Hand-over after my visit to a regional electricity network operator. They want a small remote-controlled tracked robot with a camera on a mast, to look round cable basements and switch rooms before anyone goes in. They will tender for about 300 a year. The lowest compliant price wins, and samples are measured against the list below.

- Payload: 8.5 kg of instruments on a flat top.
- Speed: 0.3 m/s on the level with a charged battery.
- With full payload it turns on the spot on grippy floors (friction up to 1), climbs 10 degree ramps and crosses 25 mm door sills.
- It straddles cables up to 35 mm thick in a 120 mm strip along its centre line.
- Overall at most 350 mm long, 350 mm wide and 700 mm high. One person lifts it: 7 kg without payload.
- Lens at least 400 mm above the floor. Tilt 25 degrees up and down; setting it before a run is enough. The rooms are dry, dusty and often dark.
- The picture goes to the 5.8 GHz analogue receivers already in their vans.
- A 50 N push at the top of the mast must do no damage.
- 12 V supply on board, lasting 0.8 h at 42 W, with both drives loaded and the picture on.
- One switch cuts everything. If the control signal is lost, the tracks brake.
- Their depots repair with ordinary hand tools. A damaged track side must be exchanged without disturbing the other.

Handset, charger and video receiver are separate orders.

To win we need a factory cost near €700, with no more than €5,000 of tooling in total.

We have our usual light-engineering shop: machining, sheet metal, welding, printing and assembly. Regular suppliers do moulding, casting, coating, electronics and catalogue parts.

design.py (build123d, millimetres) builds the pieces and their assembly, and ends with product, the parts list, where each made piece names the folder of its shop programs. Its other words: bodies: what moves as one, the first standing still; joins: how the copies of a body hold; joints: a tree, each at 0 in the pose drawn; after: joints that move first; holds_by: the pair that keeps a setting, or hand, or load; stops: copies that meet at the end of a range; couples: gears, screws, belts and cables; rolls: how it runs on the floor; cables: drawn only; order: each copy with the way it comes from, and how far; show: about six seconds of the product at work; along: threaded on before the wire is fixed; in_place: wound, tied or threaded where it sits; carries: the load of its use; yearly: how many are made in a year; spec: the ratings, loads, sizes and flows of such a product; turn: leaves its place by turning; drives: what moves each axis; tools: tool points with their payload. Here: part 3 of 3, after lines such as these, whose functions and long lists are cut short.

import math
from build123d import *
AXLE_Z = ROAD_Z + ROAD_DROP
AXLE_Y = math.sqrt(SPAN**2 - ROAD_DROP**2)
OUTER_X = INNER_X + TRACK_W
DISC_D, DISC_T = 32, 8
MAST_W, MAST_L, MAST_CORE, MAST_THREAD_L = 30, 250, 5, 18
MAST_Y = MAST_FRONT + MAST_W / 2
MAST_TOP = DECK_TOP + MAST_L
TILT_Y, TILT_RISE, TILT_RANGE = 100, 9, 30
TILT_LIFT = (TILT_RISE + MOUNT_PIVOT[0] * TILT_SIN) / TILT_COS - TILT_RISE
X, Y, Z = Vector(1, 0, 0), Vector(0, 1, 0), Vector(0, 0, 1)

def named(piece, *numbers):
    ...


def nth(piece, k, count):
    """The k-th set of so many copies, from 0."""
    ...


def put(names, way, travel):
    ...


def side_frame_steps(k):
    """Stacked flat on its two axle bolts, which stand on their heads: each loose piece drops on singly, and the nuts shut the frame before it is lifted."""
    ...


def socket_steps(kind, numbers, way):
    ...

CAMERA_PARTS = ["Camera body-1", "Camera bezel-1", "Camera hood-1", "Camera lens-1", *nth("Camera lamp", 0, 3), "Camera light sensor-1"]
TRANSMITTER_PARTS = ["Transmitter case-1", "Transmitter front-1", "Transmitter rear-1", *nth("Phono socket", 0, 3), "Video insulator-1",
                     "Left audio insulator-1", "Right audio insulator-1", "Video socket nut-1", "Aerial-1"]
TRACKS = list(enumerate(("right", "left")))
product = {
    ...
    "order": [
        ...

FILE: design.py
        put(["Charge socket-1", "Charge socket insert-1", *nth("Charge socket pin", 0, 2)], -Y, 20), put("Charge socket nut-1", Y, 16),
        put(["Main switch-1", "Main switch button-1"], Y, 42), put("Main switch nut-1", -Y, 40),
        put(nth("Deck post", 0, 4), Z, 10), put(nth("Screw M4x10", 2, 4), -Z, 15),
        *side_frame_steps(0), *side_frame_steps(1),
        {"group": "controller", "steps": [{"put": ["Controller board-1"]}, put("Power converter-1", -Z, 15), *socket_steps("Power", (1, 2), -Z), *socket_steps("Lead", (1, 2, 3), -Z), *socket_steps("Link", (1,), -Z)]},
        put("@controller", -Z, 70), put(nth("Button screw M3x12", 0, 4), -Z, 16),
        {"group": "receiver board", "steps": [{"put": ["Receiver board-1"]}, put(["Video relay-1", "Radio module-1"], -Y, 15), *socket_steps("Lead", (4, 5), -Y), *socket_steps("Link", (2,), -Y)]},
        {"group": "receiver", "steps": [{"put": ["Receiver stand-1"]}, put(nth("Receiver standoff", 0, 4), Y, 10), put("@receiver board", -Y, 10), put(nth("Button screw M3x6", 0, 4), -Y, 10)]},
        put("@receiver", Y, 45), put(named("Button screw M3x6", 5, 6), Z, 10), {"put": ["Cable tie-1"], "in_place": "tied"},
        {"group": "strap", "steps": [{"put": ["Battery strap-1"]}, put(named("Clinch nut M3", 7, 8), Z, 6)]},
        {"group": "cover", "steps": [{"put": ["Bottom cover-1"]}, put("Battery pad-1", Z, 10), put("Battery-1", Z, 10), put("@strap", Z, 30), put(named("Button screw M3x6", 7, 8), -Z, 10)]},
        put("@cover", -Z, 50), put(nth("Button screw M3x6", 2, 4), -Z, 10),
        put("Deck-1", Z, 10), put(nth("Screw M4x12", 0, 4), Z, 20),
        put("Corner bracket-1", Z, 10), put("Washer M6-4", Z, 30), put("Screw M6x14-4", Z, 35),
        put("Mast-1", Y, 30), put("Slot nut-1", Z, MAST_L), put("Washer M6-1", -Y, 30), put("Screw M6x14-1", -Y, 35), put("Slot nut-4", Z, MAST_L),
        put("Slot nut-2", Z, MAST_L), put("Corner bracket-2", X, 10), put("Washer M6-2", X, 30), put("Screw M6x14-2", X, 35),
        put("Transmitter tape-1", X, 10), put(TRANSMITTER_PARTS, X, 40),
        put("Slot nut-3", Z, 50), put("Corner bracket-3", Z, 50), put("Washer M6-3", X, 30), put("Screw M6x14-3", X, 35),
        put("Camera bracket-1", Z, 10), put("Mast screw-1", Z, 25), put(CAMERA_PARTS, Z, 60),
        put("Washer M5-1", X, 10), put("Tilt screw-1", X, 30), put("Washer M5-2", -X, 12), put("Tilt nut-1", -X, 12),
        put("Lead splitter-1", -Y, 20), put("Video plug-1", -Y, 10), put("Supply jack-1", -X, 10), put("Supply plug-1", -Z, 15), put("Supply plug-2", Y, 15),
        {"put": ["Cable strap-1"], "in_place": "wound"},
    ],
    "show": [{"move": {"right drive": 720, "left drive": 720}, "seconds": 1.5},
             {"move": {"camera tilt.slide": TILT_LIFT}, "seconds": 0.6}, {"move": {"camera tilt.turn": -TILT_RANGE}, "seconds": 0.8},
             {"move": {"right drive": 0, "left drive": 0}, "seconds": 1.5},
             {"move": {"camera tilt.turn": 0}, "seconds": 0.8}, {"move": {"camera tilt.slide": 0}, "seconds": 0.6}],
    "spec": {"size": [300, None, None], "grams": 6000, "volts": 12, "watts": 42, "run_hours": 0.8,
             "loads": [*[{"joint": f"{side} drive", "newton_metres": 1.1} for k, side in TRACKS],
                       *[{"on": "Mast-1", "newtons": 50, "way": way, "at": [0, MAST_Y, MAST_TOP]} for way in ([1, 0, 0], [0, 1, 0])],  # a knock, three times what tips it
                       {"on": "Axle bolt-1", "newtons": 80, "way": [-1, 0, 0], "at": [OUTER_X + DISC_T, -AXLE_Y, AXLE_Z]}]},  # three times the skid of a loaded turn
}
